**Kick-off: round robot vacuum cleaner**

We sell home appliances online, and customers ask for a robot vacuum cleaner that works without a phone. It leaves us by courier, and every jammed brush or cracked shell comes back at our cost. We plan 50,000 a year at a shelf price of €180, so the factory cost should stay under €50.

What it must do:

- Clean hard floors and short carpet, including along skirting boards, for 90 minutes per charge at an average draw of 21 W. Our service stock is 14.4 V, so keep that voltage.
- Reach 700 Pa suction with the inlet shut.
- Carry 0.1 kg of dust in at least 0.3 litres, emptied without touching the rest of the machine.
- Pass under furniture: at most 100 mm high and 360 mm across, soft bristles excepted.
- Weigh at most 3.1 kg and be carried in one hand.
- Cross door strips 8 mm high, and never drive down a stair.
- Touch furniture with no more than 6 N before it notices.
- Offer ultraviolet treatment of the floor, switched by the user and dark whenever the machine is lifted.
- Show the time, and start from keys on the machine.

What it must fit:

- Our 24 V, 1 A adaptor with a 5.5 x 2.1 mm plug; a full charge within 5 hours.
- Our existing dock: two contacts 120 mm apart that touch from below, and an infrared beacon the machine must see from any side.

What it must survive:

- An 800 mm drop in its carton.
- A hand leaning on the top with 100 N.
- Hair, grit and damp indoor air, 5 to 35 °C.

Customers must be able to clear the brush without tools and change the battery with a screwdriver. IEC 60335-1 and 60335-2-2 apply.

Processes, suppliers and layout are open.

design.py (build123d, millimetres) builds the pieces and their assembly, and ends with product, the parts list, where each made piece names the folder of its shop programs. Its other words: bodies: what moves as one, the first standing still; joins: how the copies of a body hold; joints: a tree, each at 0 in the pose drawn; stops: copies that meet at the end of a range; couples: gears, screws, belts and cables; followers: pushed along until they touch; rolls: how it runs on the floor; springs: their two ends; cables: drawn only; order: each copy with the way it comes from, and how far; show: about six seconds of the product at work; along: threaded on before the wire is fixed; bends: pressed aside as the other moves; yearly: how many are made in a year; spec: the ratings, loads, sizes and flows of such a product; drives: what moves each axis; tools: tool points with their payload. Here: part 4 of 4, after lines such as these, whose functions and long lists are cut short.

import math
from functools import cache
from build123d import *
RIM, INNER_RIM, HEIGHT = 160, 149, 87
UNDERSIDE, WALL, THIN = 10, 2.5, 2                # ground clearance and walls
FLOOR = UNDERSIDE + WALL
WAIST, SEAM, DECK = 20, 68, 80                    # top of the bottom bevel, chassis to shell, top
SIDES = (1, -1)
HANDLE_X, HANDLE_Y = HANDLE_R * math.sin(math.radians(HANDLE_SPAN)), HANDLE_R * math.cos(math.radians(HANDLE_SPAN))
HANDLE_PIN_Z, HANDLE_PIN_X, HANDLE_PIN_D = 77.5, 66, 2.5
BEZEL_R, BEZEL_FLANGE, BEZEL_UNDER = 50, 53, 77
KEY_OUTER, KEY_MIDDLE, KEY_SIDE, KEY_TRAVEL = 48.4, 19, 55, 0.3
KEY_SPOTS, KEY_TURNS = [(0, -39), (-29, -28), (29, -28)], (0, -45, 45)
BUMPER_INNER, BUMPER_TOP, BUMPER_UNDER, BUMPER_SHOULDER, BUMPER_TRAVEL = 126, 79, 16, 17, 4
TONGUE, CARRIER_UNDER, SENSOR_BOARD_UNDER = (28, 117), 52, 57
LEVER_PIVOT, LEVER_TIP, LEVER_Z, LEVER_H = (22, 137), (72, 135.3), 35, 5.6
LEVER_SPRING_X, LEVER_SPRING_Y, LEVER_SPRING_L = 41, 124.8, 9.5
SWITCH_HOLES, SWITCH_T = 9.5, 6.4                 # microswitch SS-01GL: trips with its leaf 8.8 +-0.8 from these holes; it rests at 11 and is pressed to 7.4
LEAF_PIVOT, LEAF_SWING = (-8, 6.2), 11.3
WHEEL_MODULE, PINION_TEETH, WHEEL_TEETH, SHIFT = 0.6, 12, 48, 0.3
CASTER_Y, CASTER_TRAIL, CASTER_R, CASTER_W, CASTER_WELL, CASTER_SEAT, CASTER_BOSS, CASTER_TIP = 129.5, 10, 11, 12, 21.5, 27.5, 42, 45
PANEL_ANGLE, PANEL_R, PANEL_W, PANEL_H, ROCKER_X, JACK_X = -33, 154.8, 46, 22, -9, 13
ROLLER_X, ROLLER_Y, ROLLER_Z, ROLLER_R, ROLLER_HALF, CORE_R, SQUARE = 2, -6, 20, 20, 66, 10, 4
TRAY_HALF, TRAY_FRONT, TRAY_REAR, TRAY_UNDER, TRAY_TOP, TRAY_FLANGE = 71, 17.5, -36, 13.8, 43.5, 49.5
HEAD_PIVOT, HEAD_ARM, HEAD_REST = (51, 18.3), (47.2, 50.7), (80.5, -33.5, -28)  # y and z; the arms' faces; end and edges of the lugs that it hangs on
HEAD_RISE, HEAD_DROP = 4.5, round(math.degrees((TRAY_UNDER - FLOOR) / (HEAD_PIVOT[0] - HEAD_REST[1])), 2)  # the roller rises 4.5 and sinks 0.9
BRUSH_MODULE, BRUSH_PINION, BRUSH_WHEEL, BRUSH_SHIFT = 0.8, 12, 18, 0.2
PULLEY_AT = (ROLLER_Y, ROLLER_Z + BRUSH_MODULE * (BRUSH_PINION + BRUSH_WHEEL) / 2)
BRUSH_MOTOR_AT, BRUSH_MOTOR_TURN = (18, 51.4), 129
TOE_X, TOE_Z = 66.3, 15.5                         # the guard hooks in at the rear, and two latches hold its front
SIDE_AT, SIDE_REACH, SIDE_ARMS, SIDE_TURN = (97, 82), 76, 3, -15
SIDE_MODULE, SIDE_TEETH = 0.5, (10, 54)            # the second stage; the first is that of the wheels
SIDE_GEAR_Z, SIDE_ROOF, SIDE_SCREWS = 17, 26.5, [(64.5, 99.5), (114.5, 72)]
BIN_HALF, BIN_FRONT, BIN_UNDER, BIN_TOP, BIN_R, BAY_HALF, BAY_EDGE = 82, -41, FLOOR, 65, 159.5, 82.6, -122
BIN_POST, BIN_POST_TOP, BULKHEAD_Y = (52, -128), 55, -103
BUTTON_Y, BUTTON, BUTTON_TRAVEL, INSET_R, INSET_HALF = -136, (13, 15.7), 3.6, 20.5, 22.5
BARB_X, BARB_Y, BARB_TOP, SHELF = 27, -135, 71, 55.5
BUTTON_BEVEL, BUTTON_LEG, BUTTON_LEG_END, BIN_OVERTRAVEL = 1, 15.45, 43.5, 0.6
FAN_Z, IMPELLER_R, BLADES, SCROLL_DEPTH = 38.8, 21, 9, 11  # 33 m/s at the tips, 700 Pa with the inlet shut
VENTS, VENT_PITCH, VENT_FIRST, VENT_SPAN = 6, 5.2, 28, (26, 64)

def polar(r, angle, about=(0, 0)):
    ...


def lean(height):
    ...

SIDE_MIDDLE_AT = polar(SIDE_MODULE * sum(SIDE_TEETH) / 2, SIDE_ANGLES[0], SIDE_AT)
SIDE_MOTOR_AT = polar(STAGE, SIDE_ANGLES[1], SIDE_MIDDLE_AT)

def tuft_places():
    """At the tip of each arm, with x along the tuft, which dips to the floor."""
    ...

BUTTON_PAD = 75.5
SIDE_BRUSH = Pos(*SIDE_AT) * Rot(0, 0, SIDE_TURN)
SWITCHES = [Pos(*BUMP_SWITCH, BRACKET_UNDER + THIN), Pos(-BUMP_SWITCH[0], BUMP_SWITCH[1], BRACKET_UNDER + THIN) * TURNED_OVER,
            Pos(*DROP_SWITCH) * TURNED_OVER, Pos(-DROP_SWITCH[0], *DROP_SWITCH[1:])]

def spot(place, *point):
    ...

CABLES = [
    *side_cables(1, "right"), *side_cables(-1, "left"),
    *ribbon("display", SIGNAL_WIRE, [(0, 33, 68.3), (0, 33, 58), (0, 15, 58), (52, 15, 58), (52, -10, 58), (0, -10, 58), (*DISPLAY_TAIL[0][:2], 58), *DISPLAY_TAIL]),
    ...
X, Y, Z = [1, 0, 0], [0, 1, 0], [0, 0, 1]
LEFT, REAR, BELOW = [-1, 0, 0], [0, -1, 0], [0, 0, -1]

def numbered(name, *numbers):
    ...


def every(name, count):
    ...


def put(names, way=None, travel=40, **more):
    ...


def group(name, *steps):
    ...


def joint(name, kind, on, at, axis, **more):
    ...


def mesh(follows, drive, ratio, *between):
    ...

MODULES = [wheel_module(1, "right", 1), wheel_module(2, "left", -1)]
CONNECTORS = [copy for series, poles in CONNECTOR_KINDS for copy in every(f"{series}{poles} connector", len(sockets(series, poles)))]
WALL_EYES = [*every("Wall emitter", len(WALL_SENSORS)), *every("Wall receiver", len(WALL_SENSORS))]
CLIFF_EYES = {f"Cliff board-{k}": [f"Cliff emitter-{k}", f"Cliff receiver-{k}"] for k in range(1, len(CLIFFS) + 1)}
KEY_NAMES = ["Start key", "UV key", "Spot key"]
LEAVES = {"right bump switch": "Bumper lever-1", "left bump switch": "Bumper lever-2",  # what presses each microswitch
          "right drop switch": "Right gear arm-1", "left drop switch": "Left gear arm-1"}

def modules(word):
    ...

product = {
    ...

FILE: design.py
    "bodies": {
        "frame": ["Chassis-1"],
        **MODULES[0]["bodies"], **MODULES[1]["bodies"],
        "caster": ["Caster fork-1", "Caster stem-1", "Caster clip-1", "Caster pin-1"],
        "caster roller": ["Caster roller-1"],
        "head": ["Brush tray-1", "Gear case-1", "Gear cover-1", "Brush bush-1", "Pulley pin-1", "Brush motor-1", "Belt-1", "Bearing block-1", "Brush guard-1",
                 "Dirt ramp-1", "Scraper lip-1", *every("Ramp screw", 3), *every("Gear case screw", 2), *every("Gear cover screw", 3),
                 *numbered("Motor screw", 7, 8)],
        "main brush": ["Roller core-1", "Roller shaft-1", "Roller disc-1", "Roller journal-1", "Socket gear-1", *every("Bristle strip", 2),
                       *every("Roller blade", 2)],
        "brush pulley": ["Brush pulley-1"],
        "brush rotor": ["Brush rotor-1", "Motor pulley-1"],
        "side brush": ["Side brush-1", "Side output gear-1", *every("Tuft", SIDE_ARMS)],
        "side gear": ["Side step gear-1"],
        "side rotor": ["Side rotor-1", "Pinion-3"],
        "bumper": ["Bumper-1", "Right window-1", "Left window-1", "Receiver cap-1", "Bumper board-1", "Bumper carrier-1", *every("Carrier screw", 4),
                   "Receiver cone-1", "Dock receiver-1", "Side connector-2", *WALL_EYES],
        "right lever": ["Bumper lever-1"],
        "left lever": ["Bumper lever-2"],
        **{name: [f"Switch leaf-{n}"] for n, name in enumerate(LEAVES, 1)},
        "handle": ["Handle-1", *every("Handle pin", 2)],
        "bin": ["Bin-1", "Fan cover-1", "Gasket-1", "Bulkhead-1", "Filter-1", "Scroll-1", "Fan motor-1", *numbered("Motor screw", 9, 10),
                *every("Scroll screw", 3),
                *every("Fan cover screw", 2), *every("Contact stud", 2), "Button spring-1"],
        "bin lid": ["Bin lid-1", "Lid seal-1"],
        "bin button": ["Bin button-1"],
        "fan": ["Impeller-1", "Fan rotor-1"],
        **{name.lower(): [f"{name}-1", f"Key stem-{k}"] for k, name in enumerate(KEY_NAMES, 1)},
    },
    # Shafts, pins, axles and studs are knurled where they are pressed in, and drawn smooth
    "joins": [
        *modules("joins"),
        *[[copy, "Handle-1", "press"] for copy in every("Handle pin", 2)],
        ["Lens-1", "Bezel-1", "glue"],
        # A key only sits on its stem, tight or loose, and its flange under the bezel keeps it there
        *[[f"{name}-1", f"Key stem-{k}", "press"] for k, name in enumerate(KEY_NAMES, 1)],
        *[[part, "Display board-1", "solder"] for part in ["LCD-1", *every("Key switch", 3), "Side connector-1"]],
        *[[part, "Bumper board-1", "solder"] for part in ("Dock receiver-1", "Side connector-2", *WALL_EYES)],
        *[[eye, cliff, "solder"] for cliff, eyes in CLIFF_EYES.items() for eye in eyes],
        ["Receiver cone-1", "Receiver cap-1", "glue"], ["Lamp pane-1", "Chassis-1", "glue"],
        ["Brush bush-1", "Gear case-1", "press"], ["Brush guard-1", "Brush tray-1", "snap"],
        ["Right window-1", "Bumper-1", "glue"], ["Left window-1", "Bumper-1", "glue"], ["Receiver cap-1", "Bumper-1", "glue"],
        ["Caster stem-1", "Caster fork-1", "press"], ["Caster pin-1", "Caster fork-1", "press"],
        ["Pulley pin-1", "Gear case-1", "press"], ["Motor pulley-1", "Brush rotor-1", "press"],
        ["Roller disc-1", "Roller shaft-1", "press"], ["Roller journal-1", "Roller shaft-1", "press"],
        ["Side pin-1", "Side cover-1", "press"], ["Pinion-3", "Side rotor-1", "press"],
        ["Side brush-1", "Side output gear-1", "snap"],
        *[[tuft, "Side brush-1", "glue"] for tuft in every("Tuft", SIDE_ARMS)],
        *[[stud, "Fan cover-1", "press"] for stud in every("Contact stud", 2)],
        ["Gasket-1", "Bin-1", "glue"], ["Lid seal-1", "Bin lid-1", "glue"], ["Filter-1", "Bulkhead-1", "press"], ["Impeller-1", "Fan rotor-1", "press"],
        ["Rocker switch-1", "Switch panel-1", "snap"],
        *[[connector, "Main board-1", "solder"] for connector in CONNECTORS],
    ],
    "joints": [
        *modules("joints"),
        joint("caster", "hinge", "frame", (0, CASTER_Y, CASTER_SEAT), Z),
        joint("caster roller", "hinge", "caster", (0, CASTER_Y - CASTER_TRAIL, CASTER_R), X),
        # Its weight presses the bristles 0.9 into the floor, and a rug or a sill lifts it
        joint("head", "hinge", "frame", (0, *HEAD_PIVOT), LEFT, range=[-HEAD_DROP, HEAD_RISE], lifted=True, holds_by="load"),
        joint("main brush", "hinge", "head", (0, ROLLER_Y, ROLLER_Z), X),
        joint("brush pulley", "hinge", "head", (-TRAY_HALF - 7, *PULLEY_AT), X),
        joint("brush rotor", "hinge", "head", (-TRAY_HALF, *BRUSH_MOTOR_AT), X),
        joint("side brush", "hinge", "frame", (*SIDE_AT, FLOOR), Z),
        joint("side gear", "hinge", "frame", (*SIDE_MIDDLE_AT, SIDE_GEAR_Z), Z),
        joint("side rotor", "hinge", "frame", (*SIDE_MOTOR_AT, SIDE_ROOF), Z),
        # The bumper also yaws by 2 degrees in its two slots, so that a knock on one side trips that side's switch
        joint("bumper", "slide", "frame", (0, TONGUE[1], CARRIER_UNDER), REAR, range=[0, BUMPER_TRAVEL]),
        *[joint(f"{side} lever", "hinge", "frame", (s * LEVER_PIVOT[0], LEVER_PIVOT[1], LEVER_Z), [0, 0, -s], range=[0, 5])
          for side, s in zip(("right", "left"), SIDES)],
        *[joint(name, "hinge", "frame", spot(place, *LEAF_PIVOT, SWITCH_T / 2), [0, 0, -round(Plane(place).z_dir.Z)], range=[0, LEAF_SWING],
                holds_by=[f"Microswitch-{n}", f"Switch leaf-{n}"]) for n, (name, place) in enumerate(zip(LEAVES, SWITCHES), 1)],
        joint("handle", "hinge", "frame", (0, HANDLE_Y, HANDLE_PIN_Z), X, range=[0, 90], holds_by="hand"),
        joint("bin", "slide", "frame", (0, BULKHEAD_Y, BIN_UNDER), REAR, range=[-BIN_OVERTRAVEL, 135], comes_out=True, after={"bin button": BUTTON_TRAVEL},
              holds_by=["Bin button-1", "Top shell-1"]),
        joint("bin button", "slide", "bin", (0, BUTTON_Y, SEAM), BELOW, range=[0, BUTTON_TRAVEL]),
        joint("bin lid", "slide", "bin", (0, BIN_FRONT - 35, BIN_TOP), Z, range=[0, 25], comes_out=True, after={"bin button": BUTTON_TRAVEL, "bin": 135},
              holds_by=["Lid seal-1", "Bin-1"]),
        joint("fan", "hinge", "bin", (0, BULKHEAD_Y - SCROLL_DEPTH, FAN_Z), Y),
        *[joint(name.lower(), "slide", "frame", (*KEY_SPOTS[k - 1], BEZEL_UNDER), BELOW, range=[0, KEY_TRAVEL], holds_by=[f"Key switch-{k}", f"Key stem-{k}"])
          for k, name in enumerate(KEY_NAMES, 1)],
    ],
    "stops": [
        *modules("stops"),
        {"joint": "bumper", "at": 0, "between": ["Bumper carrier-1", "Sleeve-1"]},
        {"joint": "bumper", "at": BUMPER_TRAVEL, "between": ["Bumper-1", "Chassis-1"]},
        *[{"joint": "handle", "at": at, "between": ["Handle-1", "Top shell-1"]} for at in (0, 90)],
        {"joint": "head", "at": -HEAD_DROP, "between": ["Brush tray-1", "Chassis-1"]},
        {"joint": "head", "at": HEAD_RISE, "between": ["Brush tray-1", "Throat-1"]},
        {"joint": "bin", "at": -BIN_OVERTRAVEL, "between": ["Bin-1", "Chassis-1"]},
        {"joint": "bin lid", "at": 0, "between": ["Bin lid-1", "Bin-1"]},
        {"joint": "bin button", "at": 0, "between": ["Bin button-1", "Fan cover-1"]},
        {"joint": "bin button", "at": BUTTON_TRAVEL, "between": ["Bin button-1", "Scroll-1"]},
    ],
    "couples": [
        *modules("couples"),
        mesh("brush pulley", "main brush", BRUSH_WHEEL / BRUSH_PINION, "Brush pulley-1", "Socket gear-1"),
        {"follows": "brush rotor", "drive": "brush pulley", "between": ["Motor pulley-1", "Brush pulley-1"], "belt": "Belt-1"},
        mesh("side gear", "side brush", SIDE_TEETH[1] / SIDE_TEETH[0], "Side step gear-1", "Side output gear-1"),
        mesh("side rotor", "side gear", WHEEL_TEETH / PINION_TEETH, "Pinion-3", "Side step gear-1"),
    ],
    "followers": [
        *[{"joint": f"{side} lever", "between": [f"Bumper lever-{n}", "Bumper-1"], "toward": -1} for n, side in enumerate(("right", "left"), 1)],
        *[{"joint": name, "between": [f"Switch leaf-{n}", LEAVES[name]], "toward": -1} for n, name in enumerate(LEAVES, 1)],
    ],
    "drives": [
        *modules("drives"),
        {"joint": "main brush", "by": ["Brush motor-1", "Brush rotor-1"], "rated": 0.04, "peak": 0.11, "speed": 6600},
        {"joint": "side brush", "by": ["Side motor-1", "Side rotor-1"], "rated": 0.04, "peak": 0.14, "speed": 1160},
        {"joint": "fan", "by": ["Fan motor-1", "Fan rotor-1"], "rated": 0.005, "peak": 0.011, "speed": 90000},
    ],
    "tools": [{"on": "Bin-1", "at": [0, BIN_FRONT - 27, FAN_Z], "payload_kg": 0.1}],
    "springs": [
        *modules("springs"),
        *[{"copy": f"Lever spring-{n}", "from": ["frame", [s * LEVER_SPRING_X, LEVER_SPRING_Y, LEVER_Z]],
           "to": [f"{side} lever", [s * LEVER_SPRING_X, LEVER_SPRING_Y + LEVER_SPRING_L, LEVER_Z]]} for n, side, s in ((1, "right", 1), (2, "left", -1))],
        {"copy": "Button spring-1", "from": ["bin", [0, BUTTON_Y, SHELF]], "to": ["bin button", [0, BUTTON_Y, BUTTON_PAD]]},
    ],
    "bends": [[f"Contact leaf-{n}", f"Contact stud-{n}"] for n in (1, 2)],
    "rolls": {"along": Y, "wheels": [["right wheel", "Tyre-1"], ["left wheel", "Tyre-2"], ["caster roller", "Caster roller-1"]]},
    "cables": CABLES,
    "order": [
        put("Chassis-1"),
        group("caster", put("Caster fork-1"), put("Caster stem-1", Z), put("Caster roller-1", BELOW), put("Caster pin-1", X)),
        put("@caster", BELOW), put("Caster clip-1", LEFT, 10),
        *[step for k, (cliff, eyes) in enumerate(CLIFF_EYES.items(), 1) for step in (group(f"cliff {k}", put(cliff), put(eyes, BELOW)), put(f"@cliff {k}", Z, 70))],
        put([*every("Charging pad", 2), "Lamp pane-1"], Z, 70), put("UV tube-1", Z, 70), put("Reflector-1", Z, 70),
        put("Inverter-1", Z, 70), put([*every("Pad screw", 2), *every("Cliff screw", 8), *every("Reflector screw", 2), *every("Inverter screw", 2)], Z, 70),
        group("roller", put("Roller core-1"), put([*every("Bristle strip", 2), *every("Roller blade", 2)], X, 150), put("Roller shaft-1", X, 160),
              put("Roller disc-1", LEFT),
              put("Roller journal-1", X), put("Bearing block-1", X)),
        group("belted pulley", put("Brush pulley-1"), put("Belt-1", X)),
        group("brush drive", put("Gear case-1"), put(["Pulley pin-1", "Brush bush-1"], LEFT), put(["Brush motor-1", "Brush rotor-1"], X),
              put(numbered("Motor screw", 7, 8), LEFT),
              put("Motor pulley-1", LEFT), put("Socket gear-1", LEFT), put("@belted pulley", LEFT), put("Gear cover-1", LEFT),
              put(every("Gear cover screw", 3), LEFT)),
        group("brush unit", put("Brush tray-1"), put("@roller", BELOW, 50), put("@brush drive", LEFT, 50), put(every("Gear case screw", 2), LEFT),
              put("Head pivot-1", LEFT, 15), put("Head pivot-2", X, 15)),
        group("side drive", put("Side case-1"), put(["Side motor-1", "Side rotor-1"], Z), put(numbered("Motor screw", 5, 6), BELOW), put("Pinion-3", BELOW)),
        group("side gears", put("Side cover-1"), put(["Side pin-1", "Side output gear-1"], Z), put("Side step gear-1", Z)),
        put("@side gears", Z, 70), put("@side drive", Z, 70), put(every("Side case screw", 2), Z, 60),
        *modules("order"),
        put("@brush unit", Z, 80), put(every("Pivot screw", 2), Z, 70), put("Throat-1", [0, lean(1), 1], 70),
        put("Bumper bracket-1", Z, 50), put(every("Bracket screw", 2), Z, 50),
        *[put([f"Microswitch-{n}", f"Switch leaf-{n}"], Z) for n in (1, 2)], put(every("Switch screw", 2), Z),
        put(every("Bumper lever", 2), Z), put(every("Lever washer", 2), Z), put(every("Lever screw", 2), Z), put(every("Lever spring", 2), Z),
        group("main board", put("Main board-1"), put([c for c in CONNECTORS if c != "XH5 connector-1"], Z), put("XH5 connector-1", BELOW)),
        put("@main board", Z), put(every("Board screw", 4), Z),
        group("panel", put("Switch panel-1"), put(["Rocker switch-1", "Jack-1"], [*polar(1, PANEL_ANGLE), 0]), put("Jack nut-1", [*polar(-1, PANEL_ANGLE), 0])),
        put("@panel", Z),
        group("fan", put("Scroll-1"), put(["Fan motor-1", "Fan rotor-1"], REAR, 50), put(numbered("Motor screw", 9, 10), Y), put("Impeller-1", Y),
              put("Bulkhead-1", Y),
              put(every("Scroll screw", 3), Y), put("Filter-1", Y)),
        group("fan cover", put("Fan cover-1"), put(every("Contact stud", 2), Z)),
        group("bin lid", put("Bin lid-1"), put("Lid seal-1", BELOW)),
        group("bin", put("Bin-1"), put("@fan", Z, 60), put("Button spring-1", Z), put("Bin button-1", Z), put("@fan cover", Z),
              put(every("Fan cover screw", 2), BELOW, 60),
              put("Gasket-1", Y), put("@bin lid", Z)),
        put("@bin", REAR, 140),
        group("display board", put("Display board-1"), put("LCD-1", Z), put("Side connector-1", BELOW),
              *[put([f"Key switch-{k}", f"Key stem-{k}"], Z) for k in (1, 2, 3)]),
        group("display", put("Bezel-1"), put([f"{name}-1" for name in KEY_NAMES], BELOW), put("@display board", BELOW),
              put(every("Display screw", 4), BELOW), put("Lens-1", Z)),
        group("handle", put("Handle-1"), put("Handle pin-1", X), put("Handle pin-2", LEFT)),
        group("top", put("Top shell-1"), put("@display", Z), put("@handle", Z), put("Faceplate-1", Z), put(every("Faceplate screw", 6), BELOW),
              put(every("Contact leaf", 2), BELOW),
              put(every("Leaf screw", 2), BELOW)),
        put("@top", Z), put(every("Case screw", 6), BELOW, 60),
        group("receiver cap", put("Receiver cap-1"), put("Receiver cone-1", BELOW)),
        group("bumper board", put("Bumper board-1"), put(["Dock receiver-1", "Side connector-2", *WALL_EYES], Z)),
        group("bumper", put("Bumper-1"), put(["Right window-1", "Left window-1"], Z), put("@receiver cap", BELOW, 80),
              put("@bumper board", path=[[0, 0, -5], [0, -8, 0], [0, 0, -60]]), put("Bumper carrier-1", BELOW, 50), put(every("Carrier screw", 4), BELOW, 60)),
        put("@bumper", Y, 160), put(every("Sleeve", 2), BELOW, 60), put(every("Sleeve screw", 2), BELOW, 60),
        put("Battery-1", BELOW, 50), put("Battery door-1", BELOW), put(every("Door screw", 4), BELOW),
        group("guard", put("Brush guard-1"), put("Scraper lip-1", Z), put("Dirt ramp-1", Z), put(every("Ramp screw", 3), BELOW)),
        put("@guard", turn={"at": [0, TRAY_REAR + THIN, TOE_Z], "axis": X, "angle": -13}, path=[[0, 2.4, -0.5], [0, 0, -40]]),
        group("side brush", put("Side brush-1"), *[put(f"Tuft-{k}", list(Plane(SIDE_BRUSH * place).x_dir), 15) for k, place in enumerate(tuft_places(), 1)]),
        put("@side brush", BELOW),
    ],
    "show": [
        {"move": {"start key": KEY_TRAVEL}, "seconds": 0.2},
        {"move": {"start key": 0}, "light": True, "seconds": 0.2},
        {"move": {"roll": 400, "side brush": 1080, "main brush": -2160, "fan": 7200}, "seconds": 2, "steady": True},
        {"move": {"bumper": BUMPER_TRAVEL, "head": HEAD_RISE}, "seconds": 0.2},
        {"move": {"roll": 200, "bumper": 0, "head": 0, "caster": 180, "side brush": 1800, "main brush": -3600, "fan": 10800}, "seconds": 1.2, "steady": True},
        {"move": {"bin button": BUTTON_TRAVEL, "handle": 90}, "seconds": 0.6},
        {"move": {"bin": 135}, "seconds": 1},
        {"move": {"bin lid": 25}, "seconds": 0.6},
    ],
    "spec": {"size": [2 * RIM, 2 * RIM, HEIGHT], "grams": 2750, "volts": 14.4, "watts": 21, "run_hours": 1.5,
             "flows": [{"of": "air", "bar": 0.007, "in": [0, ROLLER_Y + 12, UNDERSIDE],
                        "out": [VENT_SPAN[0] + 2, -math.sqrt((BIN_R - 1) ** 2 - (VENT_SPAN[0] + 2) ** 2), VENT_FIRST + 2 * VENT_PITCH], "bore": 2}]},
}
